**Hand-over after the visit: heat-seeking water-squirting robot, one unit this year**

The customer runs travelling science shows and builds its own stage equipment. It wants a small wheeled robot with one arm, a gripping hand and a turning sensor head. The robot roams among the audience, finds a person by body heat, judges the distance and squirts water.

**On the floor**
- Smooth indoor floors, at least 0.15 m/s, turning on the spot.
- It notices obstacles on all four sides, and a stage edge ahead.
- The head searches a half circle.

**Water**
- Short spurts of at most 0.25 ml, so that floors stay safe, at 1.5 bar or more.
- At least 400 spurts on a filling.
- They refill from 110 ml soap bottles they already carry: 32 x 46 mm in section, 113 mm to the top of the neck. The robot must take one as it is.
- Aim from 30° below level to 60° above.

**Arm**
- It picks up 50 g props, 35 to 60 mm thick.
- Children will grab it. Pushed up or down within its travel, it must give way and not break.

**Transport and power**
- With the arm lowered it fits a case of 500 x 300 x 420 mm inside (length, width, height).
- At most 3 kg with water.
- It runs on cells that any shop sells, with no supply above 12 V nominal. One person changes them between shows with a screwdriver.
- Everything else must come apart with hand tools too, because repairs happen on tour.

**Money and making**
- Materials and bought parts under €1,500; their own hours are not counted.
- The maker is a small prototype workshop with one mechanic. There is no budget for moulds or press tools.

The designer's answer:

## What the show asks of the machine

Weight and reach set the hardest load. I allow 0.13 kg for the upper arm, 0.20 kg for a forearm with the pump on it and 0.15 kg for wrist and hand. With the arm stretched out level, the shoulder carries 9.81 × (0.13×0.04 + 0.20×0.13 + 0.15×0.24 + 0.05×0.303) = 0.81 N m.

The second load case is a child pulling the hand. The third is the water. At 1.5 bar a 0.8 mm jet leaves at about 17 m/s, or 8.7 ml/s at most, so 0.25 ml lasts roughly 30 ms.

## Where things go, and what loses

| Choice | Taken | Alternative, and why it loses |
|---|---|---|
| Arm | beside the torso | Between torso and head, the 72 mm shoulder disc lifts the top from 376 to 448 mm; the case allows 420 |
| Water | spring-driven piston, released by a cam | A continuous pump would have to start and stop within 30 ms |
| Holding the arm | worm gear with a slip clutch | Spur gears alone need a brake or constant current to hold 0.81 N m |
| Elbow | set by hand in notches | A motor and gears of 80 g at 110 mm add 0.09 N m, all that the shoulder has spare |
| Supply | D cells for motors, AA cells for electronics and head servo | On one shared supply, motor starts pull down the computer's voltage |

Two driven wheels and a front caster let the robot turn on the spot. A rear caster hangs 5 mm clear of the floor and catches the robot if it rears. The computer box stands behind the torso, the bottle ahead of it on the left, and the heavy D cells low in the base.

## Torque at each axis

| Axis | Needs, N m | Rated, N m | Gearing |
|---|---|---|---|
| Each wheel | 0.015 (5 % rolling drag) | 0.14 | 100:1 |
| Shoulder | 0.81 | 0.9 | 1400:1 |
| Elbow | 0.36 | holds about 0.67 | notches every 15° |
| Wrist pitch | 0.13 | 0.22 | 1000:1 |
| Wrist roll | about 0.03 | 0.08 | gear motor |
| Pincer | 0.018 for 1 N at each fingertip | 0.045 | gear motor |
| Pump cam | about 0.018 | 0.03 | 40:1 |
| Head | inertia only | 0.11 | hobby servo |

The wheels turn at 450°/s on 48 mm tyres, which gives 0.19 m/s.

Five gear trains share two module 0.5 wheels, of 40 and 60 teeth. Only the shoulder's last stage needs more: 84 teeth of module 0.8.

## An arm that holds, yet gives way

The worm's lead angle is 4.8°, below the friction angle of brass on acetal (5.7° even at a greased 0.1), so the arm stays up without current. A pull on the hand would then go straight into the teeth. A clutch on the second arbor therefore slips at 2 N m: disc springs press the wheel between washers with 330 N. At that torque the last wheel's teeth carry 2 / 0.0336 = 60 N, or about 29 MPa at the root, under half of acetal's yield of about 65 MPa. The wrist has a like clutch set to 0.35 N m.

At the elbow a coil spring presses a toothed ring into notches in the forearm with 60 N. They hold 60 × 0.0115 × tan(33° + 11°) = 0.67 N m, and a hand can still click them over.

Solid dogs in grooves end the travel of shoulder, elbow and wrist. Limit switches stop the two motors first.

## One turn, one spurt

A snail cam draws the piston back 5.6 mm and lets it go. The bore is 6.8 mm, so a spurt is 36.3 mm² × 5.6 mm = 0.20 ml. The spring gives 11.6 N falling to 8.4 N. With 2 N allowed for the seal, the lowest pressure is 6.4 / 36.3 = 0.18 MPa, or 1.8 bar.

The pincer also works by whole turns. An eccentric of 1.5 mm throw moves a slider that rocks both fingers shut and open again, so there is no end of travel to overrun. The gap between the pads runs from 31 mm to about 70 mm at the tips.

## Finding someone

The head plate carries a heat sensor 12.7 mm behind its lens, and a sonar disc for distance. A second heat sensor sits in the hand, parallel to the nozzle, for the final aim. Five infrared proximity sensors look out from the base. The one for stage edges meets the floor about 85 mm ahead of the nose. Three more sit at the hand.

## Pieces and how one robot gets made

| Pieces | Material | Process | What it asks of the shape |
|---|---|---|---|
| Shells, base, box, brackets, gearcases | PA12 | nylon powder printing | walls mostly of 2 to 2.4 mm; gear bearings printed small, then reamed in a jig |
| Pump barrel | resin | resin printing | watertight, with a brass liner for the seal |
| Gear wheels | acetal | turned, hobbed | plain discs, mostly pressed on knurls |
| Worms, pinions, arbors | brass C360 | turned, threaded or hobbed | each arbor's pinion cut on its own shaft |
| Axles, shafts, elbow pin | stainless 303 | turned | collars where gears are pressed on; two flats and a thread for each road wheel |
| Head and back plates | aluminium 5052-H32 | laser cut; head plate bent once | flat outlines, 1.5 mm |
| Tyres, pads, grommets | rubber | laser cut | one thickness |

Printing needs no mould, which the cost aim rules out for a single robot. Long prints vary in length, so torso, upper arm and forearm halves each locate on one close socket and one slot. Their other sockets are loose.

Bought parts include small brushed motors, two gear motors, the servo, switches, sensors, bearings, springs for the clutches, cell holders and fasteners.

## Wires and hose across moving joints

Twenty-seven wires run along the outside of the arm and hang in a loop at each joint. Rubber grommets grip them on upper arm and forearm, and the seventeen that go on to the hand once more there. The hose goes from the bottle behind the neck to the pump on the forearm, then in a bow to the nozzle. Because hose and wires cross the wrist, its roll stops at 90° each way.

## Putting it together and keeping it running

1. Press the gears and set both clutches on the bench.
2. Lay the shoulder drive into one torso half, close it, and screw on pedestal and cover.
3. Fill the forearm; add wrist, hand and pump; pin it to the upper arm.
4. Fit wheel drives to the tray and close the base.
5. Add box, boards, arm, head, bottle and cells.

Four D cells sit behind a door in the underside, held by one screw; the bottle is lifted out before the robot is tipped. Eight AA cells snap into holders on the outside of the box. Shells open by their screws once any parts screwed across their seams are off, but the upper arm only after the elbow pin is unscrewed and drawn out, and the forearm only after pump, hand and wrist are off as well.

## Check against the brief

| Target | Verdict |
|---|---|
| 0.15 m/s; turn on the spot | met: 0.19 m/s at rated speed; two driven wheels |
| Obstacles, stage edge ahead | sensors fitted; range to be tested |
| Half-circle search | met: 180°, as long as the shoulder is below 45° of its travel |
| Heat and distance finding | to be tested |
| Spurt of 0.25 ml at most | 0.20 ml a turn, but missed at 0.40 ml when a late stop releases a second |
| 1.5 bar | 1.8 bar calculated at the piston; seal drag and valve losses to be tested |
| 400 spurts | met for single spurts: about 530, as the hose ends 2 mm above the bottle's floor; missed at about 265 if each comes double, so this too needs the switch on the pump's cam shaft |
| Soap bottle | met: stands in a cradle; one cap with a hose hole and a vent moves from bottle to bottle |
| Aim −30° to 60° | met: wrist 50° each way, plus the shoulder |
| 50 g prop | lifting torque not yet shown: 0.9 N m against 0.81 leaves about 10 % spare at the shoulder on estimated masses, less for props that stick out ahead of the fingers, so the arm must be weighed with its wires and hose; holding props to be tested |
| 35 to 60 mm props | missed for props wider than 28 mm, which meet the sensor beside the lower finger; grip on narrower ones to be tested; that sensor must move back behind the heat sensor's face, and its board be worked out anew so that the lower finger still clears it |
| Arm gives way | to be tested: shoulder, elbow and wrist pitch slip within their travel, wrist roll does not |
| Case | met: about 420 x 200 x 376 mm |
| 3 kg | to be weighed: 2.5 kg estimated, 2.6 with water |
| Shop cells, 12 V, screwdriver | met, though whether one set lasts a show is to be tested; the sonar makes its own 400 V pulses behind the head plate, where fingers could reach into the 12 mm gap between the plates, so a nylon rim closes it round the sonar, and the sonar's two wires pass through a rubber-lined hole in the back plate, under the sonar's cover |
| Hand-tool repair | partly missed: shells open by their screws, but glued sensors and pressed gears are replaced as units; a pressed elbow pin would have to be driven out, and pressed-on road wheels would shut in their drives, so the pin is a close sliding fit, held by its end screw, with a slot in its head to keep it from turning with that screw, and a lock nut holds each road wheel over two flats of its axle; will spare units do for the rest? |
| €1,500 | not costed, so the parts list must be priced before release; printed shells, shared gears and small brushed motors serve it |

Weak spots; those without a named change still need the customer's answer:
- A sideways pull, a twist of the hand or a push against a stop meets no clutch. Children will try all three, so the strength of the arm's joints, stops and roll gears against them has to be worked out.
- Only the last 5 to 7 mm of the pads reach past the hand's heat sensor. At 60 mm each pad stands open by about 20°, so the grip relies on rubber friction above 0.36.
- The 18 mm caster rollers suit smooth floors only.
- The robot does not see an edge behind it. It could back off a stage onto someone, so its program allows only driving forward and turning on the spot.
- Wheel moves, pump turns and pincer turns are timed, not measured; a late stop of the pump can release a second spurt. A switch on its cam shaft must end each turn; its place in the pump case and the way of two more wires along the arm have to be worked out. The model that follows has neither this switch nor the moved sensor at the hand; both must be made before release.
- Above about 57° of shoulder travel the pump can meet a head turned far left, so from 45° of that travel on the software keeps the head straight ahead or to the right.
- Only the pump and hose joints are sealed.

design.py (build123d, millimetres) builds the pieces and their assembly, and ends with product, the parts list, where each made piece names the folder of its shop programs. Its other words: bodies: what moves as one, the first standing still; joins: how the copies of a body hold; joints: a tree, each at 0 in the pose drawn; stops: copies that meet at the end of a range; loops: pins that close a linkage; couples: gears, screws, belts and cables; followers: pushed along until they touch; rolls: how it runs on the floor; springs: their two ends; cables: drawn only; order: each copy with the way it comes from, and how far; show: about six seconds of the product at work; along: threaded on before the wire is fixed; yearly: how many are made in a year; spec: the ratings, loads, sizes and flows of such a product; drives: what moves each axis; tools: tool points with their payload. Part 1 of 5:

FILE: design.py
import math
from collections import namedtuple
from functools import cache

from build123d import *


ADD, CUT, KEEP = Mode.ADD, Mode.SUBTRACT, Mode.INTERSECT


def polar(radius, angle, about=(0, 0)):
    return about[0] + radius * math.cos(math.radians(angle)), about[1] + radius * math.sin(math.radians(angle))


def bearing(a, b):
    return math.degrees(math.atan2(b[1] - a[1], b[0] - a[0]))


# ---------------------------------------------------------------- sizes
WALL, THIN = 2.4, 2  # walls of base and body; of the arm
PLAY, GLUE = 0.3, 0.2  # end float and running room of printed pieces; room for glue in a round seat
PCB = 1.6

# Tapping screws for plastics
Tapping = namedtuple("Tapping", "d head high clear coarse pilot well")
BIG = Tapping(2.9, 5.5, 2.4, 3.2, 3.6, 2.3, 6.2)
SMALL = Tapping(2.2, 4.2, 1.8, 2.5, 2.8, 1.7, 4.8)
SEAT, SPIGOT = 3.5, 1.5  # a shell screw's head above the seam; its boss's locating spigot

# Two shells are located by one close socket, and clocked by a slot that points at it; their other sockets are wide
Register = namedtuple("Register", "datum clock")
SOCKET_PLAY, FLOAT = 0.2, 0.6  # in the close socket and across the slot; what the slot's length and the wide sockets add to that

# Can motors of the standard 130 and 280 sizes, and the N20 gear motor
Can = namedtuple("Can", "d flats body cap tabs shaft boss boss_h")
CAN_130 = Can(20.1, 15.1, 25, 5, 3, 9, 6.1, 1.6)
CAN_280 = Can(24.2, 18.3, 30.8, 6, 3.5, 10, 8, 2)
MOTOR_SHAFT, MOTOR_KNURL = 2, 2.04  # the shaft, and over its knurled end
N20_W, N20_H, N20_GEARS, N20_CAN, N20_TABS, N20_BOSS = 12, 10, 9, 15, 3, (4, 0.8)
N20_SHAFT, N20_FLAT, N20_SHAFT_L, SET_SCREW = 3, 1, 10, 3  # its flat stands so far from the axis, and takes an M3 x 3 set screw

# Ball bearings 608 and 683: bore, outside of the inner ring, outside and width
Race = namedtuple("Race", "bore inner outer width")
SWIVEL, FOLLOWER = Race(8, 12.5, 22, 7), Race(3, 4.3, 7, 3)

# Gears, shared by wheels, shoulder, wrist and pump
Gear = namedtuple("Gear", "module teeth shift")
MOTOR_PINION, PINION = Gear(0.5, 10, 0.3), Gear(0.5, 12, 0.3)
FIRST_WHEEL, WHEEL = Gear(0.5, 40, -0.3), Gear(0.5, 60, -0.3)
BULL_PINION, BULL = Gear(0.8, 12, 0.3), Gear(0.8, 84, -0.3)
PRESSURE_ANGLE, BACKLASH = 20, 0.06
FACE, STAGE = 4, 6  # a wheel's width; from one wheel's plane to the next
SHAFT, WHEEL_BORE = 4, 3.95  # knurled seats and the bores pressed on them
JOURNAL, JOURNAL_L, ARBOR_TOP = 2.5, 3.5, 9
RUN, COLLAR_D = 0.05, 6  # a journal is so much under its reamed bore; the collars that wheels are pressed up to
MOTOR_PINION_L = 5
WORM_D, WORM_L, WORM_START, WORM_REACH, WORM_SLACK = 6, 12, 3, 11, 0.02  # reach: from the motor's face to the wheel's axis
WORM_LEAD = math.pi * FIRST_WHEEL.module
WORM_CENTRES = WORM_D / 2 + FIRST_WHEEL.module * (FIRST_WHEEL.teeth / 2 + FIRST_WHEEL.shift)
CENTRES = WHEEL.module * (WHEEL.teeth + PINION.teeth) / 2
SPUR_RATIO = WHEEL.teeth / PINION.teeth

# Slip clutches of shoulder and wrist: a lock nut and disc springs squeeze the second wheel between two washers
# The nuts are set to slip at 2 N m at the shoulder (330 N, 0.33 of travel) and 0.35 N m at the wrist (80 N, 0.25 of travel).
CLUTCH_BORE, CLUTCH_WASHER, CLUTCH_END = 4.1, 1, 11.5
DISC = (4.2, 8, 0.4)  # DIN 2093 A 8, 0.6 high when free
Stack = namedtuple("Stack", "high nested series")  # a disc's fitted height; discs in a packet; packets that face each other in turn
SHOULDER_STACK, WRIST_STACK = Stack(0.49, 2, 3), Stack(0.55, 1, 5)

# Hard stops: two opposite dogs in two grooves; their radii, their width in degrees and where the first one lies
Dogs = namedtuple("Dogs", "radii width angle")
SHOULDER_DOGS, ELBOW_DOGS, WRIST_DOGS = Dogs((13, 22), 30, 90), Dogs((16.2, 19.2), 40, 0), Dogs((7.5, 10.5), 40, 90)

# Base
BASE_HALF, BASE_FRONT, BASE_REAR, BASE_ROUND = 81, -150, 60, 6
FLOOR, SEAM, NOSE, DECK = 10, 21, 27, 52  # heights of the underside, the cover's rim, the nose's lip and the deck
DECK_HALF, DECK_FRONT, DECK_REAR = 77, -88, 57
PANEL_HALF, PANEL, STEP_HALF, STEP, PANEL_PIT = 37, 3, 49, 1, (-21, -83)  # raised middle panel, the step beside it and the pit in it
TRAY_SCREWS = [(s * x, y) for x, y in ((58, -112), (68, -5), (12, 51)) for s in (-1, 1)]
CELL_D, CELL_L, CELL_Z, CELL_ROWS = 34.2, 61.5, 30, (-74, -39)  # IEC R20 (D) cells
BAY_HALF, BAY_R, BAY_WALL = 68.5, 17.4, 1.6
BAY_FRONT, BAY_REAR = CELL_ROWS[0] - BAY_R, CELL_ROWS[1] + BAY_R
DOOR_SCREW, DOOR_TABS, SADDLES = (0, -14), (-40, 40), (-45, -18, 18, 45)
STRIP, STRIP_W, STRIP_Z, CELL_STOP = 0.3, 12, (23, 41.5), 9  # cell contact, and how far ribs keep the cells from their spring's seat

# Wheel drives, from the axle: x forward, y up, z outward
AXLE_Y, TYRE_D, RIM_D, TYRE_W, TYRE_Z = 31, 48, 40, 10, 60.3
DRIVE_SECOND = polar(CENTRES, 20)
DRIVE_FIRST = polar(CENTRES, -25, DRIVE_SECOND)
DRIVE_MOTOR = polar(FIRST_WHEEL.module * (FIRST_WHEEL.teeth + MOTOR_PINION.teeth) / 2, 90, DRIVE_FIRST)
DRIVE_PLANE = 40  # of the first wheel
CASE_IN = DRIVE_PLANE - FACE / 2 - PLAY
CASE_OUT = DRIVE_PLANE + STAGE + ARBOR_TOP + PLAY
CASE_BACK, LID_T = CASE_IN - WALL, 2.7
CASE_EARS = [(-14.5, 14.5), (44, -10.5), (39.5, 17)]
CASE_FEET, CASE_FOOT_Y = [(-22, 46), (8, 27)], -8  # x and z of its screws into the tray
CASE_PAD_L, CASE_PAD_W = 8, 6  # a pad under the deck bears on each gearcase, beside its wheel
AXLE_JOURNAL, AXLE_JOURNAL_L, AXLE_SHOULDER = 3, 5, 43.7
AXLE_NECK, AXLE_GEAR = 5, DRIVE_PLANE + 2 * STAGE + FACE / 2  # the outer journal; the gear is pressed up to one end of it, and a nut holds the road wheel against the other
WHEEL_FLATS, WHEEL_NUT, AXLE_END = 3.2, TYRE_Z + TYRE_W, TYRE_Z + TYRE_W + 4.2  # across the flats that drive the road wheel; the seat of its M3 lock nut; the thread's end

# Casters
CASTER_YS, TRAIL, ROLLER_D, ROLLER_W, ROLLER_CROWN, FORK_TOP, CASTER_WELL = (-116, 82), 9, 18, 9, (1, 3), 22, 39
CASTER_PIN, CASTER_PIN_L, ROLLER_BORE = 3, 14, 3.1
SOCKET_D, RACE_TOP = SWIVEL.outer + 5, FORK_TOP + SWIVEL.width
CASTER_LIFT = 5  # the rear one only catches the robot if it rears; the drive wheels stay down until the nose has risen by 11

# Pedestal and torso; the torso's sizes run from the shoulder axis: x forward, y up, z to the arm's side
PLINTH_R, PLINTH_TOP, SKIRT_R, SKIRT_HALF, SKIRT_TOP = 48, 61, 42, 32, 110
PEDESTAL_SCREWS = [(x, y) for x in (-22, 22) for y in (-26, 26)]
WIRE_HOLE, WIRE_HOLE_Y, WIRE_EXIT_Z, MOTOR_WAY = 16, 25, 69, 9.5  # the base's wires, up through the deck and out to the box
SHOULDER_Z, CHEST_R, CHEST_HALF = 165, 43, 34
WAIST_X, WAIST_HALF, WAIST_FOOT = 33, 23, -80
NECK_X, NECK_HALF, BIB_HALF = 18, 15, 10.5
HEAD_FOOT, HEAD_TOP, HEAD_FRONT, HEAD_BACK, HEAD_HALF = 53, 73, 27, -30, 27
VISOR_W, VISOR_H, VISOR_T, EYE_Y, EYE_Z = 37, 8, 2, 60, 12
RECESS_X, REED_Z, REED_PITCH = 40, 3.5, 25
TORSO_SCREWS = [(0, 61), (-25, -42), (27, -39), (26, -73)]
TORSO_REGISTER = Register(TORSO_SCREWS[2], TORSO_SCREWS[0])  # beside the gears, and in the head
FOOT_SCREWS = [(x, s * z) for x, z in ((15, 15), (-20, 17)) for s in (-1, 1)]
DRUM_END, DRUM_RINGS = 73, (22, 26)
SKIRT_GROOVES, NAME_PLATE, WAIST_GROOVE, SEAM_W, SEAM_DEEP = (76, 100), (17.5, 90, 96), -52, 1, 0.7
SWITCH_ROOTS, ROOT_R, ROOT_SPREAD, ROOT_PEG = (128, -58), 33, 17, 3  # each switch bracket's screw on the chest, and the pegs to either side
LIFT = 20
SHOULDER_SECOND = polar(BULL.module * (BULL.teeth + BULL_PINION.teeth) / 2, LIFT - 23.5 * 360 / BULL.teeth)  # facing a gap of the bull gear
SHOULDER_FIRST = polar(CENTRES, -55, SHOULDER_SECOND)
SHOULDER_MOTOR = (SHOULDER_FIRST[0] - WORM_REACH, SHOULDER_FIRST[1] - WORM_CENTRES)
BULL_Z, BULL_FACE, BULL_HUB, BULL_HUB_END, BULL_PIN_Z, BULL_ARBOR_TOP = 9.5, 6, 26, 23.7, 19.5, 10.5
MAIN_SHAFT, MAIN_SHAFT_ENDS, DOG_Z, CROSS_PIN, HUB_D = 8, (-6, 44), 27, 2.5, 20
TAP_DEPTHS = (10, 13)  # of an M4 thread in a shaft's end, and of its hole

# Arm; each link's sizes run from its own axis: x along it, y up, z outward
UPPER_L, FORE_L = 100, 92
SHOULDER_RANGE, ELBOW_RANGE, WRIST_RANGE, ROLL_RANGE = (-22, 68), (-60, 15), (-50, 50), (-90, 90)
UPPER_Z, UPPER_HALF, SHOULDER_R, ELBOW_R, ARM_ROUND = 49.5, 11, 36, 22, 2.5
UPPER_SCREWS, MAGNET_AT = [(-24, 0), (43, 16), (43, -16), (68, 0)], (22, -23)  # the magnet is out of the reed's reach when the arm is down
FORE_Z, FORE_HALF, FORE_SEAM, FORE_NOSE_R, FORE_STEP = 67, 18, 6, 18.5, 23.5
FORE_SCREWS = [(-14, 0), (32, -12), (63, 15.3)]
UPPER_REGISTER = Register(UPPER_SCREWS[3], UPPER_SCREWS[0])  # beside the elbow, and behind the shoulder
FORE_REGISTER = Register(FORE_SCREWS[2], (0, 0))  # beside the wrist's gears, and on the elbow's pin
NOTCHES, NOTCH_R, NOTCH_H, NOTCH_FLANK, RING_D, RING_T, RING_KEYS = 24, (9, 14), 0.7, 33, 28, 5, (60, 240)  # elbow detent
ELBOW_PIN, ELBOW_HEAD, SPRING_SEAT, MAGNET = 8, (12, 2), -8.5, (15, 5)
WRIST_SECOND = (FORE_L - CENTRES, 0)
WRIST_FIRST = polar(CENTRES, 199, WRIST_SECOND)
WRIST_MOTOR = (WRIST_FIRST[0] - WORM_REACH, WRIST_FIRST[1] + WORM_CENTRES)
WRIST_COLLAR = (FORE_SEAM - 2 * STAGE + FACE / 2, FORE_SEAM - STAGE - FACE / 2 - 0.5)  # between the wrist's gear and the clutch wheel
CHEEK_IN, CHEEK_OUT, FLAT, LUG_R, LUG_ANGLE, LUG_D = 18.5, 24.5, 2.8, 18, 100, 5
YOKE_X, YOKE_HALF, NOSE_D, NOSE_END, GROOVE_X = (19.5, 33), 13, 21, 50.3, (36, 39)
N20_X, WRIST_SCREWS = 48.5, [(27.5, -9), (27.5, 9)]
ROLL_DOG, ROLL_DOG_END = Dogs((6, 9.8), 40, 90), 53.3  # one dog on the nose, which meets a lug in the hand
HUB_FLATS, HUB_X, HUB_L, HUB_SCREW = 8, 50.8, 7.5, 4.3  # hexagon that drives the hand
HAND_X, HAND_HALF, HAND_SCREWS = (33.6, 81), 13, [(55, -15.5), (55, 15.5)]
SIDE_SCREWS, NOZZLE_SCREWS = [(49, 8), (56.5, 8)], [(39.5, -8), (39.5, 8)]  # x and y in the hand's sides, x and z in its top
PIVOT, TAIL, TAIL_D = (68, 17), 7, 3  # a finger's pivot and its tail
ECCENTRIC_D, ECCENTRIC_W, THROW, PINCER_Z = 8.5, 6, 1.5, -5  # and the face of its motor
JAW = 2 * math.degrees(math.asin(THROW / TAIL))  # a finger's angle when open
SLIDER_L, SLIDER_HALF, SLIDER_W, SLIDER_SLOT, SLIDER_STEP = 12, 11.6, 9, 3.3, 7.5
FINGER_L, FINGER_W, ROOT_W, PAD_L, PAD_W, PAD_T, PAD_Y = 46, 26, 12, 22, 22, 2, 0.5
NOZZLE_Y, NOZZLE_RING, NOZZLE_D, NOZZLE_L, NOZZLE_COLLAR, JET, JET_L = 47, (84, 94), 9, 15, (11, 5), 0.8, 3

# Pump, from its floor under the cam: x forward, y toward the body, z up
PUMP_AT, PUMP_X, PUMP_HALF, PUMP_H = (26, 23.5), (-48.5, 25), 19.5, 26.8
CAM_Y, CAM_Z, PUMP_WORM_Z, PUMP_AXIS_Z = -5, 5.7, 14.4, 9.6
ROD_OFFSET = 1.5  # the rod runs so far beside the cam's shaft, which squares the roller to the cam's rise
ROD_Y, FOLLOWER_Z = CAM_Y - ROD_OFFSET, CAM_Z + FACE / 2
CAM_JOURNAL_L, CAM_FILLET = 2.2, 1.1
CAM_LOW, CAM_HIGH, CAM_ARCS, CAM_TURN = 3.5, 9, 8, 180
CAM_DWELL = 360 / CAM_ARCS  # room for the roller behind the step
ROD_SEAT, RISER, PUMP_SEAT, SPRING_PEG, FOLLOWER_PIN_L = -7, (23.3, 27.3), -39.5, 6.8, 8
BORE, BORE_X, LINER_D, BARREL_NECK, PISTON_L, PISTON_PLAY = 6.8, (21, 35), 8, 11, 14, 0.1
SEAL, SEAL_Z, SEAL_GROOVE, SEAL_SQUEEZE = (5, 1), 11.3, 1.4, 0.12  # O-ring, fitted with silicone grease
INLET_X, INLET_SEAT, OUTLET_SEAT, VALVE_ROOM, BALL, PORT = 38.5, 10, 42, 7, 3, 2
BARB_SPIGOT, BARB_SPIGOT_L, BARB_FLANGE = 5, 4, (7, 1)
HOSE, BARB_TAIL, BARB_TIP, BARB_L, BARB_NECK, BARB_NECK_L = 4.5, 3.8, 3, 7, 3.2, 3  # for a hose of 3 mm bore
PUMP_SCREWS, PUMP_LID_SCREWS = [(-15, -13.5), (8.5, 7.5)], [(-30, -15), (20.5, 15)]

# Coil springs: wire, outside, active coils, free and fitted length
Coil = namedtuple("Coil", "wire outer coils free fitted")
DETENT_COIL = Coil(1.8, 18, 2.5, 22, FORE_Z - FORE_SEAM - RING_T - UPPER_Z - SPRING_SEAT)
VALVE_COIL = Coil(0.16, 2.7, 7, 5.6, 5)
CELL_COIL = Coil(0.8, 11, 3, 21, 2 * (BAY_HALF - STRIP - CELL_L))  # 9.7 N on the longest pair of R20 cells, 4.6 N on the shortest

# Head: a standard servo, the sensor plate and what it carries
SERVO_Y, SERVO_Z, PAN = 10, 273, 35
SERVO_L, SERVO_W, SERVO_EARS, SERVO_EAR_T, SERVO_UP, SERVO_DOWN, SERVO_AXIS = 40.4, 20, 54.5, 2.5, 10, 26.7, 10.1
SERVO_HOLES = [(x, y) for x in (-34.85, 14.65) for y in (-5, 5)]
HORN_TOP, HORN_T, HORN_SCREWS = 16.6, 2, [(-14.4, 0), (14.4, 0)]
CRADLE_SCREWS = [(-6, -12), (6, 12)]
SHEET, PLATE_W, PLATE_H, PLATE_FOOT, PLATE_BEND_Y, LEAN = 1.5, 50, 86, 8, 6.2, 12
TUBE_S, SONAR_S, SONAR_HOLE, SPACER_L, BACK_S = 15, 56.5, 36, 12, 4
PLATE_BOLTS = [(x, s) for x in (-19, 19) for s in (34, 80)]
TUBE_D, TUBE_BORE, TUBE_LS, PYRO_SCREWS = 26, 23, (32, 24), [(-7.6, 0), (7.6, 0)]  # the head's tube, then the hand's
FOCUS, PYRO_H, PYRO_ELEMENT = 12.7, 4.8, 4.2  # the lens's focal length; heights of the sensor's can and of its element
PYRO_ZS = [length - FOCUS - PYRO_ELEMENT - PCB for length in TUBE_LS]  # each board stands on posts that bring the element into focus
TUBE_NECK, TUBE_FLANGE = (6, 1.8), (9, 2)  # half widths and lengths of the square foot that the hand closes on
BEZEL_D, BEZEL_L, BEZEL_LIP, LENS_T, PYRO_BOARD_D = 29, 6, 1.4, 0.6, 22
PLATE_R, HORN_CLEAR = 3, 6
TUBE_SCREWS = [(x, TUBE_S + y) for x, y in PYRO_SCREWS]
PLATE_HOLES = [(SONAR_HOLE, [(0, SONAR_S)]), (3.4, PLATE_BOLTS), (SMALL.clear, TUBE_SCREWS)]
PYRO_PADS, PYRO_LEAD = (0, -7.6), 8  # where the lead is soldered, and how far above the board it leaves the tube
MODULE, MODULE_S, MODULE_GAP = (44, 28, 11), 54, 3  # the sonar's 400 V driver stands off the back plate in its cover
COVER_WALL, COVER_SCREWS, MODULE_LEAD, MODULE_OUT = 1.4, [(0, -27), (0, 27)], (8, 19.5), (9, -13)
SONAR_WAY, SONAR_RIM = (MODULE_OUT[0], MODULE_S - MODULE_OUT[1]), (29, PLATE_H)  # where the driver's output passes the back plate; foot and top of the rim round the sonar

# Proximity sensors: board length and width, then where the receiver, the LED and the lead's pads lie on it
Prox = namedtuple("Prox", "length width can led pads")
SHORT, WIDE = Prox(32, 20, (-7.5, 2), (8.5, 2), (8, -6.5)), Prox(46, 17, (-13, 0), (13, 0), (0.8, 4.5))
IR_CAN, SHROUD_D, SHROUD_L, LED_Z = (14, 13, 12), 10.5, 13, 4
SHELF_Y, SHELF_X, SHELF_Z, SHELF_NOTCH = -32, (92, 118), (-30, 29), (14, 113.5)
SHELF_CAN, SHELF_LED, SHELF_PADS, SIDE_BOARD = (105, -21.5), (104, 19.5), (99.2, -26.5), (49, -14, 20)

# Computer box, from the middle of its front: x to the arm's side, y up, z rearward
BOX_AT, BOX_W, BOX_H, BOX_D, BOX_R = (18, 50, 146), 108, 188, 54, 6
BOX_LID_SCREWS = [(x, y) for x in (-47.5, 47.5) for y in (-87.5, 87.5)]
BOARD_W, BOARD_POST, BOARD_INSET = 94, 6, 4
RELAY_BOARD, SENSOR_BOARD, COMPUTER_BOARD = (70, -33), (70, 39), (150, 0)  # each one's height and middle
BOX_SLOT, BOX_TOP_HOLE, SIDE_HOLES, FLOOR_HOLE, SWITCH_AT = (-77, 22), (18, 83), [(82, 10), (-82, 10)], (38, 46), (72, 20)
AA_D, AA_L, AA_PITCH, AA_Z = 14.3, 50.3, 15, 8.8  # IEC R6 (AA) cells
HOLDER, HOLDER_YS, HOLDER_SCREWS = (57.5, 62.5, 15), (27, -45), [(0, -15), (0, 15)]
REAR_SCREWS, REAR_FLANGE = [(x, 77) for x in (-24, 24)], 3

# Keyed plugs on the three boards: x, y, poles and turn; then their pitch and height
RELAY_PLUGS = {"front cells": (33, -29, 2, 0), "rear cells": (24, -29, 2, 0), "right wheel": (15, -29, 2, 0), "left wheel": (6, -29, 2, 0), "shoulder": (-3, -29, 2, 0),
               "arm": (42, -10, 10, 90), "pincer": (42, 10, 2, 90), "limits": (42, 21, 4, 90)}
SENSOR_PLUGS = {"hand heat": (42.5, 19, 3, 90), "hand front": (42.5, 8.5, 4, 90), "hand right": (42.5, -3, 4, 90), "hand left": (42.5, -14.5, 4, 90),
                "reed": (34, -30.5, 2, 0), "right": (24, -30.5, 4, 0), "rear": (12.5, -30.5, 4, 0), "left": (-12, -30.5, 4, 0), "nose": (-25, -30.5, 5, 0),
                "left eye": (36, 30.5, 2, 0), "right eye": (29, 30.5, 2, 0), "servo": (20, 30.5, 3, 0), "head heat": (10, 30.5, 3, 0), "sonar": (-1, 30.5, 4, 0)}
COMPUTER_PLUGS = {"power": (22, 69, 2, 0), "serial": (-26, -70, 4, 0)}
RESET_AT = (-10, -69)  # this button and the serial plug stand on the board's back, and are reached through the lid
POWER_PLUG, SIGNAL_PLUG, BUS_X, BUS_H, BUS_WAYS = (2.5, 9.8), (2, 8), 40, 13, 26

# Soap bottle
BOTTLE_AT, BOTTLE_W, BOTTLE_D, BOTTLE_R, BOTTLE_H, NECK_D, NECK_TOP = (41, -79, 57), 32, 46, 11, 81, 21, 113

# Limit switch, 13 x 6: its lever's hinge, length, slope and travel, and its fixing holes. It trips at 7 degrees; the hard stop leaves it at 12.
LEVER_HINGE, LEVER_L, LEVER_SLOPE, LEVER_TRAVEL, LEVER_PRESS, SWITCH_T = (-5.4, 5.3), 10.8, 19, 17, 12, 5.8
SWITCH_HOLES, SWITCH_PIN, SWITCH_Z = [(-3.25, 0), (3.25, 0)], 5.08, 44.6

# Guides of wires and hose, and the terminals that wires end on
CLIP_R, DECK_CLIP, ARM_CLIP, FORE_CLIP, HOSE_GUIDE = 10, (-54, 24), (34, 8), (36, -8), (-30, 83, 35.5)
CLIP_W, CLIP_BORE, HARNESS, GROMMET_TURNS = 6, 16.5, (14, 1.8), (-12, 99, 102)  # the grommet's slot, and its slant in each clip
EYE_AT, EYE_BORE, EYE_SLOT, EYE_TURN = (39, 10, -29), 10, (7.6, 1.45), 138  # grips the wires where they come onto the hand
LEAD_GROMMET, LEAD_SLOT, LEAD_GROMMET_AT = 6, (3.8, 1.1), (-14, PYRO_PADS[1] + 1)  # in each heat sensor's tube
SONAR_CLAMP = (16, 10, 6)  # where the sonar's lead is held behind the back plate, and how far off it
PAD_PITCH, ROCKER_TABS, STRIP_POLES = 3.6, (0, 5), [5 * k - 12.5 for k in range(6)]


def cam_radius(turn):
    """After its dwell the snail rises quickly at first, then slowly."""
    share = max(turn - CAM_DWELL, 0) / (360 - CAM_DWELL)
    return CAM_LOW + (CAM_HIGH - CAM_LOW) * share * (1.3 - 0.3 * share)


def cam_point(turn):
    return polar(cam_radius(turn), -turn)


def drawn_back(reach):
    """How far the roller stands behind the cam's shaft, along the rod, at that distance from it."""
    return math.sqrt(reach**2 - ROD_OFFSET**2)


ON_CAM = polar(FOLLOWER.outer / 2, bearing(cam_point(CAM_TURN - 1), cam_point(CAM_TURN + 1)) + 90, cam_point(CAM_TURN))  # the roller's centre
DRAWN_BACK, STROKE = drawn_back(math.hypot(*ON_CAM)), [drawn_back(r + FOLLOWER.outer / 2) for r in (CAM_LOW, CAM_HIGH)]
PUMP_COIL = Coil(0.8, 8.8, 12, 40, ROD_SEAT - DRAWN_BACK - PUMP_SEAT)  # 11.6 to 8.4 N, less 2 N for the seal: 0.2 ml a turn at 2.6 to 1.8 bar

# Bearings of the gear trains, reamed in a jig: where each lies, its mouth, its floor and its size
Bore = namedtuple("Bore", "at mouth floor d")


def blind(at, mouth, way):
    return Bore(at, mouth, mouth + way * (JOURNAL_L + 1.5), JOURNAL)


CASE_BORES = [blind(DRIVE_FIRST, CASE_IN, -1), blind(DRIVE_SECOND, CASE_IN + STAGE, -1),
              Bore((0, 0), AXLE_SHOULDER - PLAY, CASE_BACK, AXLE_JOURNAL)]  # open at its back
CASE_LID_BORES = [blind(DRIVE_FIRST, CASE_OUT - STAGE, 1), Bore(DRIVE_SECOND, CASE_OUT, CASE_OUT + LID_T + 1, JOURNAL), Bore((0, 0), AXLE_GEAR + PLAY, TYRE_Z - PLAY, AXLE_NECK)]
RIGHT_TORSO_BORES = [blind(SHOULDER_FIRST, ARBOR_TOP + PLAY, 1), blind(SHOULDER_SECOND, STAGE + BULL_ARBOR_TOP + PLAY, 1)]
LEFT_TORSO_BORES = [blind(SHOULDER_FIRST, -FACE / 2 - PLAY, -1), blind(SHOULDER_SECOND, STAGE - CLUTCH_END - PLAY, -1)]
FORE_INNER_BORES = [blind(WRIST_FIRST, FORE_SEAM - ARBOR_TOP - PLAY, -1), blind(WRIST_SECOND, FORE_SEAM - STAGE - ARBOR_TOP - PLAY, -1),
                    Bore((FORE_L, 0), WRIST_COLLAR[0] - FACE - PLAY, -FORE_HALF, SHAFT)]
FORE_OUTER_BORES = [blind(WRIST_FIRST, FORE_SEAM + FACE / 2 + PLAY, 1), blind(WRIST_SECOND, FORE_SEAM - STAGE + CLUTCH_END + PLAY, 1), Bore((FORE_L, 0), FORE_SEAM, FORE_HALF, SHAFT)]
PUMP_BORES, PUMP_LID_BORES = [Bore((0, CAM_Y), THIN, 0, JOURNAL)], [blind((0, CAM_Y), PUMP_WORM_Z + FACE / 2 + PLAY, 1)]


# ---------------------------------------------------------------- frames
def frame(origin, x_dir, z_dir):
    return Plane(origin, x_dir=x_dir, z_dir=z_dir).location


def seat(at, way):
    """A screw's place: its head bears at this point and its shank points that way."""
    return Plane(at, z_dir=-Vector(way)).location


def spun(at, z, angle, way=1):
    """A gear's place on an axis along z, with a tooth at that angle."""
    return Pos(*at, z) * Rot(0, 0, angle) * Rot(90 - 90 * way, 0, 0)


def switch_at(touch, facing, z, along, way=1):
    """A limit switch whose pressed lever is touched at that point, so far along it."""
    x, y = polar(along, LEVER_SLOPE - LEVER_PRESS, LEVER_HINGE)
    return spun(touch, z, facing, way) * Rot(0, 0, -90) * Pos(-x, -y - 0.15, -SWITCH_T / 2)


def shoulder_switch(end, side, reach):
    """The switch that the upper arm's flank presses at that end of its range."""
    normal = LIFT + end + side * math.degrees(math.acos((SHOULDER_R - ELBOW_R) / UPPER_L))
    return switch_at(polar(reach, normal - side * 90, polar(SHOULDER_R, normal)), normal + 180, SWITCH_Z, LEVER_L, -side)


FORWARD, RIGHT, UP = (0, -1, 0), (-1, 0, 0), (0, 0, 1)
X, Y, Z = (1, 0, 0), (0, 1, 0), (0, 0, 1)
DRIVE = frame((0, AXLE_Y, TYRE_D / 2), FORWARD, RIGHT)
TORSO = frame((0, 0, SHOULDER_Z), FORWARD, RIGHT)
UPPER = TORSO * Rot(0, 0, LIFT) * Pos(0, 0, UPPER_Z)
ELBOW = UPPER * Pos(UPPER_L, 0, 0) * Rot(0, 0, -LIFT)
FORE = ELBOW * Pos(0, 0, FORE_Z - UPPER_Z)
HAND = FORE * Pos(FORE_L, 0, 0)
PUMP_ON_ARM = frame((*PUMP_AT, 0), X, Y)
PUMP = FORE * PUMP_ON_ARM
BARREL = PUMP * Pos(0, ROD_Y, PUMP_AXIS_Z)
ROD = PUMP * Pos(-DRAWN_BACK, ROD_Y, 0)
SERVO = Pos(0, SERVO_Y, SERVO_Z) * Rot(0, 0, 90)
HEAD = Pos(0, SERVO_Y, SERVO_Z + HORN_TOP) * Rot(0, 0, PAN)
PLATE_FACE = Pos(0, *polar(SHEET, -LEAN, (PLATE_BEND_Y, 2 * SHEET))) * Rot(90 - LEAN, 0, 0)
PLATE = HEAD * PLATE_FACE
BOX = frame(BOX_AT, RIGHT, Y)
BOTH = (1, -1)  # the arm's side first

# Places that one piece offers to another
SHOULDER_MOTOR_AT = frame((*SHOULDER_MOTOR, 0), Z, X)
WRIST_MOTOR_AT = frame((*WRIST_MOTOR, FORE_SEAM), Y, X)
PUMP_MOTOR_AT = frame((-WORM_REACH, CAM_Y + WORM_CENTRES, PUMP_WORM_Z), Z, X)
SHOULDER_SWITCHES = [shoulder_switch(SHOULDER_RANGE[1], 1, 62), shoulder_switch(SHOULDER_RANGE[0], -1, 24)]
LUG_END = polar(LUG_R, LUG_ANGLE + WRIST_RANGE[1], (FORE_L - LUG_D / 2, 0))
WRIST_SWITCHES = [switch_at((LUG_END[0], s * LUG_END[1]), 0, FORE_HALF + SWITCH_T / 2, 9, s) for s in BOTH]
NOSE_BOARDS = [frame((40, -135, 46), RIGHT, FORWARD), Pos(-16, -141, 44) * Rot(115, 0, 0)]  # looking ahead and at the floor
FLANK_BOARDS = [frame((-s * 60, -28, DECK + 11), (0, -s, 0), (-s, 0, 0)) for s in BOTH]
REAR_BOARD = frame((0, 100, 41), RIGHT, Y)
HAND_BOARDS = [frame((*SIDE_BOARD[:2], s * SIDE_BOARD[2]), Y, (0, 0, s)) for s in BOTH]
SHELF = frame((0, SHELF_Y, 0), X, Y)
TUBES = [PLATE * Pos(0, TUBE_S, 0) * Rot(0, 0, 180), HAND * frame((HAND_X[1], 0, 0), Z, X)]
HOLDERS = [frame((-BOX_W / 2, y, HOLDER[0] / 2), Z, RIGHT) for y in HOLDER_YS]
ROCKER = frame((-BOX_W / 2, *SWITCH_AT), Y, RIGHT)
BOX_SCREWS = [(BOX_AT[0] + s * x, z - BOX_AT[2]) for x, z in ((24, SHOULDER_Z), (14, 92)) for s in BOTH]
CONTACTS = [frame((s * BAY_HALF, y, 0), (0, -s, 0), (-s, 0, 0)) for y in CELL_ROWS for s in BOTH]  # z points to the cells
MINUS_ENDS = CONTACTS[1:3]
CASTERS = [Pos(0, y, lift) for y, lift in zip(CASTER_YS, (0, CASTER_LIFT))]
BLOCK_AT = (7.5, -82, DECK + PANEL)


# ---------------------------------------------------------------- features
def block(xs, ys, zs, mode=ADD, r=0, on=Plane.XY):
    """A pad or pocket between these limits; r rounds its edges along z."""
    with BuildSketch(on.offset(min(zs))) as outline:
        with Locations((sum(xs) / 2, sum(ys) / 2)):
            size = abs(xs[1] - xs[0]), abs(ys[1] - ys[0])
            RectangleRounded(*size, r) if r else Rectangle(*size)
    extrude(outline.sketch, abs(zs[1] - zs[0]), on.z_dir, mode=mode)


def posts(d, spots, zs, mode=ADD, on=Plane.XY):
    """Round bosses or holes at these spots."""
    with BuildSketch(on.offset(min(zs))) as outline:
        with Locations(*spots):
            Circle(d / 2)
    extrude(outline.sketch, abs(zs[1] - zs[0]), on.z_dir, mode=mode)


def prism(corners, zs, mode=ADD, r=0, on=Plane.XY, inset=0):
    """An extruded polygon; r rounds its corners."""
    with BuildSketch(on.offset(min(zs))) as outline:
        Polygon(*corners, align=None)
        if inset:
            offset(amount=-inset, kind=Kind.INTERSECTION)
        if r:
            fillet(outline.vertices(), r)
    extrude(outline.sketch, abs(zs[1] - zs[0]), on.z_dir, mode=mode)


def link(discs, zs, mode=ADD, grow=0):
    """An extruded outline drawn tight round discs (x, y, radius), taken anticlockwise."""
    discs = [(x, y, r + grow) for x, y, r in discs]
    pairs = list(zip(discs, discs[1:] + discs[:1]))
    normals = [bearing(a, b) - math.degrees(math.acos((a[2] - b[2]) / math.dist(a[:2], b[:2]))) for a, b in pairs]
    with BuildSketch(Plane.XY.offset(min(zs))) as outline:
        with BuildLine():
            for (a, b), start, end in zip(pairs, normals, normals[1:] + normals[:1]):
                Line(polar(a[2], start, a), polar(b[2], start, b))
                CenterArc(b[:2], b[2], start, (end - start) % 360)
        make_face()
    extrude(outline.sketch, abs(zs[1] - zs[0]), Z, mode=mode)


def turned(profile, mode=ADD, on=Plane.XY):
    """A (radius, z) profile revolved about that plane's z."""
    with BuildSketch(Plane(on.origin, x_dir=on.x_dir, z_dir=-on.y_dir)) as outline:
        Polygon(*profile, align=None)
    revolve(outline.sketch, Axis(on.origin, on.z_dir), mode=mode)


def bore(d, at, mouth, floor, on=Plane.XY, lead=0.4):
    """A bore with a lead-in chamfer at its mouth."""
    way = math.copysign(1, floor - mouth)
    turned([(0, mouth), (d / 2 + lead, mouth), (d / 2, mouth + way * lead), (d / 2, floor), (0, floor)], CUT, Plane(on.location * Pos(*at, 0)))


def slot(d, at, toward, mouth, floor, lead=0.4):
    """A bore that is drawn out toward a point, with a lead-in chamfer at its mouth."""
    way = Vector(0, 0, math.copysign(1, floor - mouth))
    for grow, depth, taper in ((0, abs(floor - mouth), 0), (2 * lead, lead, 45)):
        with BuildSketch(Plane((*at, mouth), x_dir=(*polar(1, bearing(at, toward)), 0), z_dir=way)) as outline:
            SlotCenterToCenter(FLOAT, d + grow)
        extrude(outline.sketch, depth, taper=taper, mode=CUT)


def sector(radii, start, end, zs, mode=ADD, at=(0, 0), on=Plane.XY):
    """A piece of a ring between two angles."""
    with BuildSketch(on.offset(min(zs))) as outline:
        with BuildLine():
            for r in radii:
                CenterArc(at, r, start, end - start)
            for angle in (start, end):
                Line(*(polar(r, angle, at) for r in radii))
        make_face()
    extrude(outline.sketch, abs(zs[1] - zs[0]), on.z_dir, mode=mode)


def dogs(stop, zs, turn=0, sweep=None, at=(0, 0)):
    """A joint's two dogs; with the sweep of its range, the grooves whose ends stop them."""
    (inner, outer), (low, high) = stop.radii, sweep or (0, 0)
    radii = (inner - PLAY, outer + PLAY) if sweep else stop.radii
    for middle in (stop.angle + turn, stop.angle + turn + 180):
        sector(radii, middle - stop.width / 2 + low, middle + stop.width / 2 + high, zs, CUT if sweep else ADD, at)


def hexagon(flats, zs, mode=ADD, on=Plane.XY):
    with BuildSketch(on.offset(min(zs))) as outline:
        RegularPolygon(flats / 2, 6, major_radius=False)
    extrude(outline.sketch, abs(zs[1] - zs[0]), on.z_dir, mode=mode)


def span(half):
    return -half, half


ORIGIN = [(0, 0)]
ALONG_X = Plane.YZ  # spots are (y, z), depths run along x
ALONG_Y = Plane.ZX  # spots are (z, x), depths run along y


def swapped(spots):
    return [(b, a) for a, b in spots]


def head_bosses(screw, spots, seam, outside, register):
    """In the shell that carries the screw heads: wells, and sockets for the other shell's spigots."""
    way = math.copysign(1, outside - seam)
    posts(screw.well + 2.4, spots, (seam, outside - way * 1.5))
    posts(screw.well, spots, (seam + way * SEAT, outside + way), CUT)
    posts(screw.coarse, spots, (seam, outside), CUT)
    close, floor = screw.head + SOCKET_PLAY, seam + way * SPIGOT
    for spot in spots:
        if spot == register.clock:
            slot(close, spot, register.datum, seam, floor, lead=0.3)
        else:
            bore(close if spot == register.datum else close + FLOAT, spot, seam, floor, lead=0.3)


def pilot_bosses(screw, spots, seam, outside, length=9.5):
    """In the shell that the screws bite into: bosses that end in locating spigots."""
    way = math.copysign(1, outside - seam)
    posts(screw.head + 1, spots, (seam, outside - way * 1.5))
    posts(screw.head, spots, (seam, seam - way * SPIGOT))
    for spot in spots:
        bore(screw.pilot, spot, seam - way * SPIGOT, seam + way * (length - SEAT + 1), lead=0.3)


def bearings(bores, walls):
    """Plain bearings, each in a boss that stands on its wall."""
    for (at, mouth, floor, d), wall in zip(bores, walls):
        posts(d + 4.5, [at], (mouth, wall))
        bore(d, at, mouth, floor, lead=0.3)


def can_body(can, grow, zs, mode=ADD, on=Plane.XY):
    """The flatted round section of a can motor."""
    with BuildSketch(on.offset(min(zs))) as outline:
        Circle(can.d / 2 + grow)
        Rectangle(2 * can.d, can.flats + 2 * grow, mode=KEEP)
    extrude(outline.sketch, abs(zs[1] - zs[0]), on.z_dir, mode=mode)


def motor_room(can, place):
    """Cuts a cradle to the motor: its boss centres it, and a lip stands behind its cap."""
    on = Plane(place)
    can_body(can, 0.1, (-can.body - 0.1, 0), CUT, on)
    can_body(can, -2, (-can.body - can.tabs - 0.5, -can.body), CUT, on)
    posts(can.boss + 0.2, ORIGIN, (0, can.boss_h + 0.5), CUT, on)


def tip_radius(gear):
    return gear.module * (gear.teeth / 2 + 1 + gear.shift)


def teeth(gear, zs):
    """An involute spur gear with a tooth on +x."""
    pitch, pressure = gear.module * gear.teeth / 2, math.radians(PRESSURE_ANGLE)
    base, tip = pitch * math.cos(pressure), tip_radius(gear)
    root = tip - 2.25 * gear.module
    thick = gear.module * (math.pi / 2 + 2 * gear.shift * math.tan(pressure)) - BACKLASH

    def flank(r, middle, side):
        roll = math.acos(min(base / r, 1))
        return polar(r, middle + side * math.degrees(thick / 2 / pitch + math.tan(pressure) - pressure - math.tan(roll) + roll))

    foot = root + gear.module / 4  # where the flank meets the rounded root
    low, step, edges = max(base, foot), 360 / gear.teeth, []
    for middle in (k * step for k in range(gear.teeth)):
        for side in BOTH:
            edges.append(Edge.make_three_point_arc(*(flank(r, middle, side) for r in (low, (low + tip) / 2, tip))))
            if low > foot:
                edges.append(Edge.make_line(flank(foot, middle, side), flank(low, middle, side)))
        edges.append(Edge.make_three_point_arc(flank(tip, middle, -1), polar(tip, middle), flank(tip, middle, 1)))
        edges.append(Edge.make_three_point_arc(flank(foot, middle, 1), polar(root, middle + step / 2), flank(foot, middle + step, -1)))
    extrude(Pos(0, 0, zs[0]) * Face(Wire(edges)), zs[1] - zs[0], Z)


def end_edges(part):
    """The outlines of a plain extrusion's two end faces."""
    ends = part.faces().sort_by(Axis.Z)
    return ends[0].edges() + ends[-1].edges()


def half(side, seam=0):
    split(bisect_by=Plane.XY.offset(seam), keep=Keep.TOP if side > 0 else Keep.BOTTOM)


# ---------------------------------------------------------------- gears and shafts
def spur_wheel(gear, d=WHEEL_BORE):
    with BuildPart() as wheel:
        teeth(gear, span(FACE / 2))
        bore(d, (0, 0), FACE / 2, -FACE / 2, lead=0.3)
    return wheel.part


def make_first_wheel():
    return spur_wheel(FIRST_WHEEL)


def make_gear_wheel():
    return spur_wheel(WHEEL)


def make_clutch_wheel():
    return spur_wheel(WHEEL, CLUTCH_BORE)


def make_bull_gear():
    with BuildPart() as gear:
        teeth(BULL, (BULL_Z, BULL_Z + BULL_FACE))
        posts(BULL_HUB, ORIGIN, (BULL_Z + BULL_FACE, BULL_HUB_END))
        bore(MAIN_SHAFT + 0.05, (0, 0), BULL_HUB_END, BULL_Z)
        posts(CROSS_PIN - 0.05, [(0, BULL_PIN_Z)], span(BULL_HUB), CUT, ALONG_X)
    return gear.part


def make_motor_pinion():
    with BuildPart() as pinion:
        teeth(MOTOR_PINION, (0, MOTOR_PINION_L))
        bore(MOTOR_SHAFT, (0, 0), 0, MOTOR_PINION_L, lead=0.2)
    return pinion.part


def journal_end(shoulder, way, d=JOURNAL, length=JOURNAL_L):
    """Profile of a shaft's end, from its shoulder out to the axis."""
    r, end = (d - RUN) / 2, shoulder + way * length
    return [(r, shoulder), (r, end - way * 0.3), (r - 0.3, end), (0, end)]


def arbor(gear, low, shoulder, top):
    """A pinion cut on its own shaft; the wheel's seat runs from low to its shoulder."""
    with BuildPart() as shaft:
        turned(journal_end(low, -1)[::-1] + [(SHAFT / 2 - 0.3, low), (SHAFT / 2, low + 0.3), (SHAFT / 2, top)] + journal_end(top, 1))
        teeth(gear, (shoulder, top))
    return shaft.part


def make_arbor():
    """Its seat is knurled."""
    return arbor(PINION, -FACE / 2, FACE / 2, ARBOR_TOP)


def make_wrist_arbor():
    """Its seat is smooth, and ends in an M4 thread for the clutch's nut; so does the bull arbor's."""
    return arbor(PINION, -CLUTCH_END, FACE / 2 + CLUTCH_WASHER, ARBOR_TOP)


def make_bull_arbor():
    return arbor(BULL_PINION, -CLUTCH_END, FACE / 2 + CLUTCH_WASHER, BULL_ARBOR_TOP)


def worm_groove():
    """Depth, and widths at the root and the tip, of the worm's groove."""
    module, slope = FIRST_WHEEL.module, 2 * math.tan(math.radians(PRESSURE_ANGLE))
    at_pitch = WORM_LEAD / 2 + WORM_SLACK
    return 2.25 * module, at_pitch - 1.25 * module * slope, at_pitch + module * slope


def make_worm():
    outside = WORM_D / 2 + FIRST_WHEEL.module
    depth, narrow, wide = worm_groove()
    over = 0.1 * math.tan(math.radians(PRESSURE_ANGLE))
    with BuildPart() as turn:
        with BuildSketch(Plane.XZ):
            Polygon((outside - depth, -narrow / 2), (outside + 0.1, -wide / 2 - over), (outside + 0.1, wide / 2 + over), (outside - depth, narrow / 2), align=None)
        sweep(path=Edge.make_helix(WORM_LEAD, WORM_LEAD, outside), is_frenet=True)
    with BuildPart() as worm:
        posts(2 * outside, ORIGIN, (0, WORM_L))
        for k in range(-6, 4):
            with Locations((0, 0, WORM_REACH - WORM_START + k * WORM_LEAD)):
                add(turn.part, mode=CUT)
        bore(MOTOR_SHAFT, (0, 0), 0, WORM_L, lead=0.2)
    return worm.part


def chamfered_end(d, end, way, size=0.4):
    return [(d / 2, end - way * size), (d / 2 - size, end), (0, end)]


def tapped_end(end, way):
    """A blind M4 hole."""
    for d, depth in zip((4, 3.3), TAP_DEPTHS):
        posts(d, ORIGIN, (end, end + way * depth), CUT)


def collar(d, low, high):
    """Profile of a collar between two knurled seats."""
    return [(SHAFT / 2, low), (d / 2, low), (d / 2, high), (SHAFT / 2, high)]


def make_axle():
    with BuildPart() as axle:
        turned(journal_end(AXLE_SHOULDER, -1, AXLE_JOURNAL, AXLE_JOURNAL_L)[::-1] + [(SHAFT / 2, AXLE_SHOULDER)] + collar(AXLE_NECK - RUN, AXLE_GEAR, TYRE_Z)
               + [(SHAFT / 2, WHEEL_NUT - PLAY), (1.5, WHEEL_NUT - PLAY)] + chamfered_end(3, AXLE_END, 1))
        for s in BOTH:  # flats that drive the road wheel
            block(span(SHAFT), (s * WHEEL_FLATS / 2, s * SHAFT), (TYRE_Z, WHEEL_NUT - PLAY), CUT)
    return axle.part


def make_wrist_shaft():
    (low, high), d = WRIST_COLLAR, SHAFT - RUN
    with BuildPart() as shaft:
        turned(chamfered_end(d, -CHEEK_OUT, -1)[::-1] + [(d / 2, low - FACE), (SHAFT / 2, low - FACE)] + collar(COLLAR_D, low, high)[:3] + [(d / 2, high)] + chamfered_end(d, CHEEK_OUT, 1))
        for s in BOTH:  # flats that drive the wrist
            block(span(SHAFT), (FLAT - SHAFT / 2, SHAFT), (s * CHEEK_IN, s * CHEEK_OUT), CUT)
    return shaft.part


def make_cam_shaft():
    low, high = THIN + PLAY, PUMP_WORM_Z + FACE / 2
    with BuildPart() as shaft:
        turned(journal_end(low, -1, length=CAM_JOURNAL_L)[::-1] + [(SHAFT / 2, low)] + collar(COLLAR_D, CAM_Z + FACE, high - FACE) + [(SHAFT / 2, high)] + journal_end(high, 1))
    return shaft.part


def make_shoulder_shaft():
    low, high = MAIN_SHAFT_ENDS
    with BuildPart() as shaft:
        turned(chamfered_end(MAIN_SHAFT, low, -1, 0.6)[::-1] + chamfered_end(MAIN_SHAFT, high, 1, 0.6))
        posts(CROSS_PIN - 0.02, [(0, BULL_PIN_Z), (0, DOG_Z)], span(MAIN_SHAFT), CUT, ALONG_X)
        tapped_end(high, -1)
    return shaft.part


# ---------------------------------------------------------------- base
def base_side(lift=0):
    """The base seen from the side, run on below its rim."""
    lean = (BASE_REAR - DECK_REAR) / (DECK - SEAM)
    return [(BASE_FRONT, 0), (BASE_REAR + lean * SEAM, 0), (DECK_REAR, DECK + lift), (DECK_FRONT, DECK + lift), (BASE_FRONT, NOSE + lift)]


@cache
def base_skin(inset):
    wide = BASE_HALF + (BASE_HALF - DECK_HALF) * SEAM / (DECK - SEAM)
    narrow = 2 * DECK_HALF - wide
    with BuildPart() as skin:
        prism(base_side(), span(wide + 1), on=ALONG_X, inset=inset)
        prism(swapped([(-wide, 0), (wide, 0), (narrow, 2 * DECK), (-narrow, 2 * DECK)]), (BASE_FRONT - 1, 2 * BASE_REAR), KEEP, on=ALONG_Y, inset=inset)
        fillet(skin.edges().filter_by(lambda e: e.center().Z > FLOOR), BASE_ROUND - inset)
    return skin.part


def raised_panel(half_width, lift, rear):
    with BuildPart() as panel:
        prism(base_side(lift), span(half_width), on=ALONG_X, r=BASE_ROUND)
        block(span(half_width), (BASE_FRONT, rear), (SEAM, 2 * DECK), KEEP)
    return panel.part


def board_seat(place, board, depth, below=0):
    """A lug that a proximity board is glued on, with a pocket for its leads."""
    on = Plane(place)
    block(span(board.length / 2), (-board.width / 2 - below, board.width / 2), (-depth, 0), on=on)
    block(span(board.length / 2 - 1.5), span(board.width / 2 - 1.5), (-2.5, 0), CUT, on=on)


def make_cover():
    second_x, second_y, second_room = GEAR_ROOM[-1]
    case_edge, crown_y, crown_z = CASE_OUT + LID_T, AXLE_Y - second_x, TYRE_D / 2 + second_y + second_room + THIN
    with BuildPart() as cover:
        add(base_skin(0))
        add(raised_panel(PANEL_HALF, PANEL, 0))
        add(raised_panel(STEP_HALF, STEP, BOTTLE_AT[1] - BOTTLE_D / 2 - 4))
        posts(2 * PLINTH_R, ORIGIN, (DECK - 1, DECK + PANEL))
        for place in NOSE_BOARDS:
            board_seat(place, WIDE, 6, below=6)
        add(base_skin(WALL), mode=CUT)
        with BuildPart(mode=Mode.PRIVATE) as bosses:
            posts(8, TRAY_SCREWS, (SEAM, DECK))
            add(base_skin(1), mode=KEEP)
        add(bosses.part)
        half(1, SEAM)
        for spot in TRAY_SCREWS:
            bore(BIG.pilot, spot, SEAM, SEAM + 8)
        posts(BIG.clear, PEDESTAL_SCREWS, (DECK - WALL, DECK + PANEL), CUT)
        posts(WIRE_HOLE, [(0, WIRE_HOLE_Y)], (DECK - WALL, DECK + PANEL), CUT)
        posts(2.5, [PANEL_PIT], (DECK + PANEL - 1.5, DECK + PANEL), CUT)
        posts(4, [(0, -PLINTH_R + 12)], (DECK + PANEL, DECK + PANEL + 2))  # peg that clocks the pedestal
        for s in BOTH:  # pads that pass the weight to the gearcases
            block((s * (case_edge - CASE_PAD_L), s * case_edge), (crown_y - CASE_PAD_W / 2, crown_y + CASE_PAD_W / 2), (crown_z, DECK - 1))
    return cover.part


def bay(grow, mode):
    """Two vaults side by side for the D cells."""
    xs = span(BAY_HALF + grow)
    posts(2 * (BAY_R + grow), [(y, CELL_Z) for y in CELL_ROWS], xs, mode, ALONG_X)
    block(xs, (BAY_FRONT - grow, BAY_REAR + grow), (FLOOR, CELL_Z), mode)
    block(xs, CELL_ROWS, (CELL_Z, CELL_Z + 7), mode)


def caster_socket(place, top):
    """The 608 bearing is glued in from below, and the load presses it against the lip."""
    on = Plane(place)
    posts(SOCKET_D, ORIGIN, (FORK_TOP, top), on=on)
    bore(SWIVEL.outer + GLUE, (0, 0), FORK_TOP, RACE_TOP, on)
    posts(SWIVEL.outer - 3, ORIGIN, (RACE_TOP, top), CUT, on)

def make_tray():
    xs, ys = span(BASE_HALF - 1), (BASE_FRONT + 1, BASE_REAR - 1)
    inside, feet = FLOOR + WALL, [(s * z, AXLE_Y - x) for x, z in CASE_FEET for s in BOTH]
    foot_top, motor_y = TYRE_D / 2 + CASE_FOOT_Y, AXLE_Y - DRIVE_MOTOR[0]
    with BuildPart() as tray:
        block(xs, ys, (FLOOR, SEAM), r=BASE_ROUND)
        fillet(tray.faces().sort_by(Axis.Z)[0].edges(), 3)
        block(span(BASE_HALF - 4.4), (BASE_FRONT + 4.4, BASE_REAR - 4.4), (inside, SEAM), CUT, r=3)
        for s in BOTH:  # lips that locate the cover
            block((s * (BASE_HALF - 4.6), s * (BASE_HALF - 3.1)), (-130, -20), (SEAM, SEAM + 2))
        block(span(60), (BASE_FRONT + 2.9, BASE_FRONT + 4.4), (SEAM, SEAM + 2))
        bay(BAY_WALL, ADD)
        block(span(8), (BAY_REAR, DOOR_SCREW[1] + 6), (inside, SEAM))
        bay(0, CUT)
        for place in CONTACTS:  # lips that each contact slides behind
            for s in BOTH:
                block((s * (STRIP_W / 2 - 1), s * (STRIP_W / 2 + 1.5)), (STRIP_Z[1] - 5.5, STRIP_Z[1] - 2), (0, 1.4), on=Plane(place))
            block(span(STRIP_W / 2 + 0.1), STRIP_Z, (0, STRIP + 0.2), CUT, on=Plane(place))
        for place in MINUS_ENDS:  # ribs that stop the cells before they crush their spring
            for s in BOTH:
                block((s * 8, s * 10), (CELL_Z - 10, STRIP_Z[1] - 2), (0, CELL_STOP), on=Plane(place))
        for s in BOTH:  # the vaults' ends are open above the contacts, for their wires
            block((s * (CELL_L + 2), s * (BAY_HALF + 2)), (BAY_FRONT, BAY_REAR), (STRIP_Z[1] - 2, DECK), CUT)
        block(span(6.3), (BAY_REAR, DOOR_SCREW[1] + 4.8), (FLOOR, inside), CUT)
        bore(BIG.pilot, DOOR_SCREW, inside, SEAM)
        for x in DOOR_TABS:
            block((x - 6.3, x + 6.3), (BAY_FRONT - 3, BAY_FRONT), (inside, inside + 4), CUT)
        posts(CASTER_WELL + 4, [(0, CASTER_YS[0])], (FLOOR, FORK_TOP + WALL))
        posts(CASTER_WELL, [(0, CASTER_YS[0])], (FLOOR, FORK_TOP), CUT)
        caster_socket(CASTERS[0], RACE_TOP + THIN)
        for s in BOTH:  # openings for the gearcases and wheels
            block((s * (CASE_BACK - PLAY), s * TYRE_Z), (AXLE_Y - 47.8, AXLE_Y + 18.6), (FLOOR, inside), CUT)
            block((s * (TYRE_Z - 2), s * (TYRE_Z + TYRE_W + 1.5)), (AXLE_Y - 24.5, AXLE_Y + 24.5), (FLOOR, inside), CUT)
        posts(6.4, feet, (FLOOR, foot_top))
        posts(BIG.pilot, feet, (FLOOR, foot_top), CUT)
        posts(BIG.well, feet, (foot_top, SEAM), CUT)  # room for the screws' heads
        block(span(CASE_BACK - CAN_280.body - CAN_280.tabs / 2 - 0.1), (motor_y - 4, motor_y + 4), (inside, TYRE_D / 2 + DRIVE_MOTOR[1] + 4))  # backs both motors
        posts(BIG.well + 2.8, TRAY_SCREWS, (inside, SEAM))
        posts(BIG.well, TRAY_SCREWS, (FLOOR, SEAM - WALL), CUT)
        posts(BIG.clear, TRAY_SCREWS, (FLOOR, SEAM), CUT)
    return tray.part


def make_battery_door():
    top = FLOOR + WALL
    with BuildPart() as door:
        block(span(BAY_HALF - PLAY), (BAY_FRONT + PLAY, BAY_REAR - PLAY), (FLOOR, top), r=1)
        block(span(6), (BAY_REAR - 2, DOOR_SCREW[1] + 4.5), (FLOOR, top), r=1)
        for x in DOOR_TABS:
            block((x - 6, x + 6), (BAY_FRONT - 2, BAY_FRONT + 4), (top, top + 1.6))
        for x in SADDLES:  # saddles that the cells lie in
            block((x - 1, x + 1), (CELL_ROWS[0] - 11, CELL_ROWS[1] + 11), (top, top + 6))
        posts(CELL_D, [(y, CELL_Z) for y in CELL_ROWS], span(CELL_L), CUT, ALONG_X)
        posts(BIG.clear, [DOOR_SCREW], (FLOOR, top), CUT)
    return door.part


def make_cell_contact():
    with BuildPart() as contact:
        block(span(STRIP_W / 2), STRIP_Z, (0, STRIP), r=1)
    return contact.part


GEAR_ROOM = [(0, 0, 16.1), (*DRIVE_FIRST, 11.1), (*DRIVE_MOTOR, 5), (*DRIVE_SECOND, 16.1)]


def gearcase(side):
    motor = Pos(*DRIVE_MOTOR, CASE_BACK)
    with BuildPart() as case:
        link(GEAR_ROOM, (CASE_BACK, CASE_OUT), grow=THIN)
        posts(6, CASE_EARS, (CASE_BACK, CASE_OUT))
        can_body(CAN_280, 1.8, (-22, 0), on=Plane(motor))
        foot = (CASE_FOOT_Y, CASE_FOOT_Y + 3.5)
        (rear_x, rear_z), (inner_x, inner_z) = CASE_FEET
        block((rear_x - 2.5, -12), foot, (rear_z - 6, rear_z + 6))
        block((inner_x - 12, inner_x + 12), foot, (inner_z - 6, CASE_BACK))
        for x in (inner_x - 11, inner_x + 11):  # gussets
            prism([(foot[1], inner_z - 6), (foot[1], CASE_BACK), (foot[1] + 11, CASE_BACK)], (x - 1, x + 1), on=ALONG_X)
        posts(BIG.clear, swapped(CASE_FEET), foot, CUT, ALONG_Y)
        link(GEAR_ROOM, (CASE_IN, CASE_OUT), CUT)
        bearings(CASE_BORES, (CASE_BORES[0].floor - 1, CASE_BACK, CASE_BACK))
        motor_room(CAN_280, motor)
        for spot in CASE_EARS:
            bore(SMALL.pilot, spot, CASE_OUT, CASE_OUT - 8, lead=0.3)
        if side < 0:
            mirror(about=Plane.XY, mode=Mode.REPLACE)
    return case.part


def gearcase_lid(side):
    top = CASE_OUT + LID_T
    with BuildPart() as lid:
        link(GEAR_ROOM, (CASE_OUT, top), grow=THIN)
        posts(6, CASE_EARS, (CASE_OUT, top))
        with BuildPart(mode=Mode.PRIVATE) as lip:  # locates the lid
            link(GEAR_ROOM, (CASE_OUT - 1, CASE_OUT), grow=-0.1)
            link(GEAR_ROOM, (CASE_OUT - 1, CASE_OUT), CUT, grow=-1.3)
        add(lip.part)
        posts(SMALL.clear, CASE_EARS, (CASE_OUT, top), CUT)
        bearings(CASE_LID_BORES, (top, top + 1, TYRE_Z - PLAY))
        if side < 0:
            mirror(about=Plane.XY, mode=Mode.REPLACE)
    return lid.part


def make_right_gearcase():
    return gearcase(1)


def make_left_gearcase():
    return gearcase(-1)


def make_right_gearcase_lid():
    return gearcase_lid(1)


def make_left_gearcase_lid():
    return gearcase_lid(-1)


def make_road_wheel():
    with BuildPart() as wheel:
        turned([(0, 0), (RIM_D / 2 - 0.5, 0), (RIM_D / 2, 0.5), (RIM_D / 2, TYRE_W - 0.5), (RIM_D / 2 - 0.5, TYRE_W), (RIM_D / 2 - THIN, TYRE_W), (RIM_D / 2 - THIN, 3), (5, 3), (5, TYRE_W), (0, TYRE_W)])
        for k in range(5):  # spokes
            block((4, RIM_D / 2 - 1), span(1), (3, TYRE_W - 1), on=Plane(Rot(0, 0, 72 * k)))
        with BuildSketch(Plane.XY) as hole:  # fits the axle's two flats
            Circle(SHAFT / 2 + 0.03)
            Rectangle(2 * SHAFT, WHEEL_FLATS + 0.06, mode=KEEP)
        extrude(hole.sketch, TYRE_W, Z, mode=CUT)
    return wheel.part


def make_tyre():
    with BuildPart() as tyre:
        posts(TYRE_D, ORIGIN, (0, TYRE_W))
        posts(RIM_D - 0.1, ORIGIN, (0, TYRE_W), CUT)
    return tyre.part
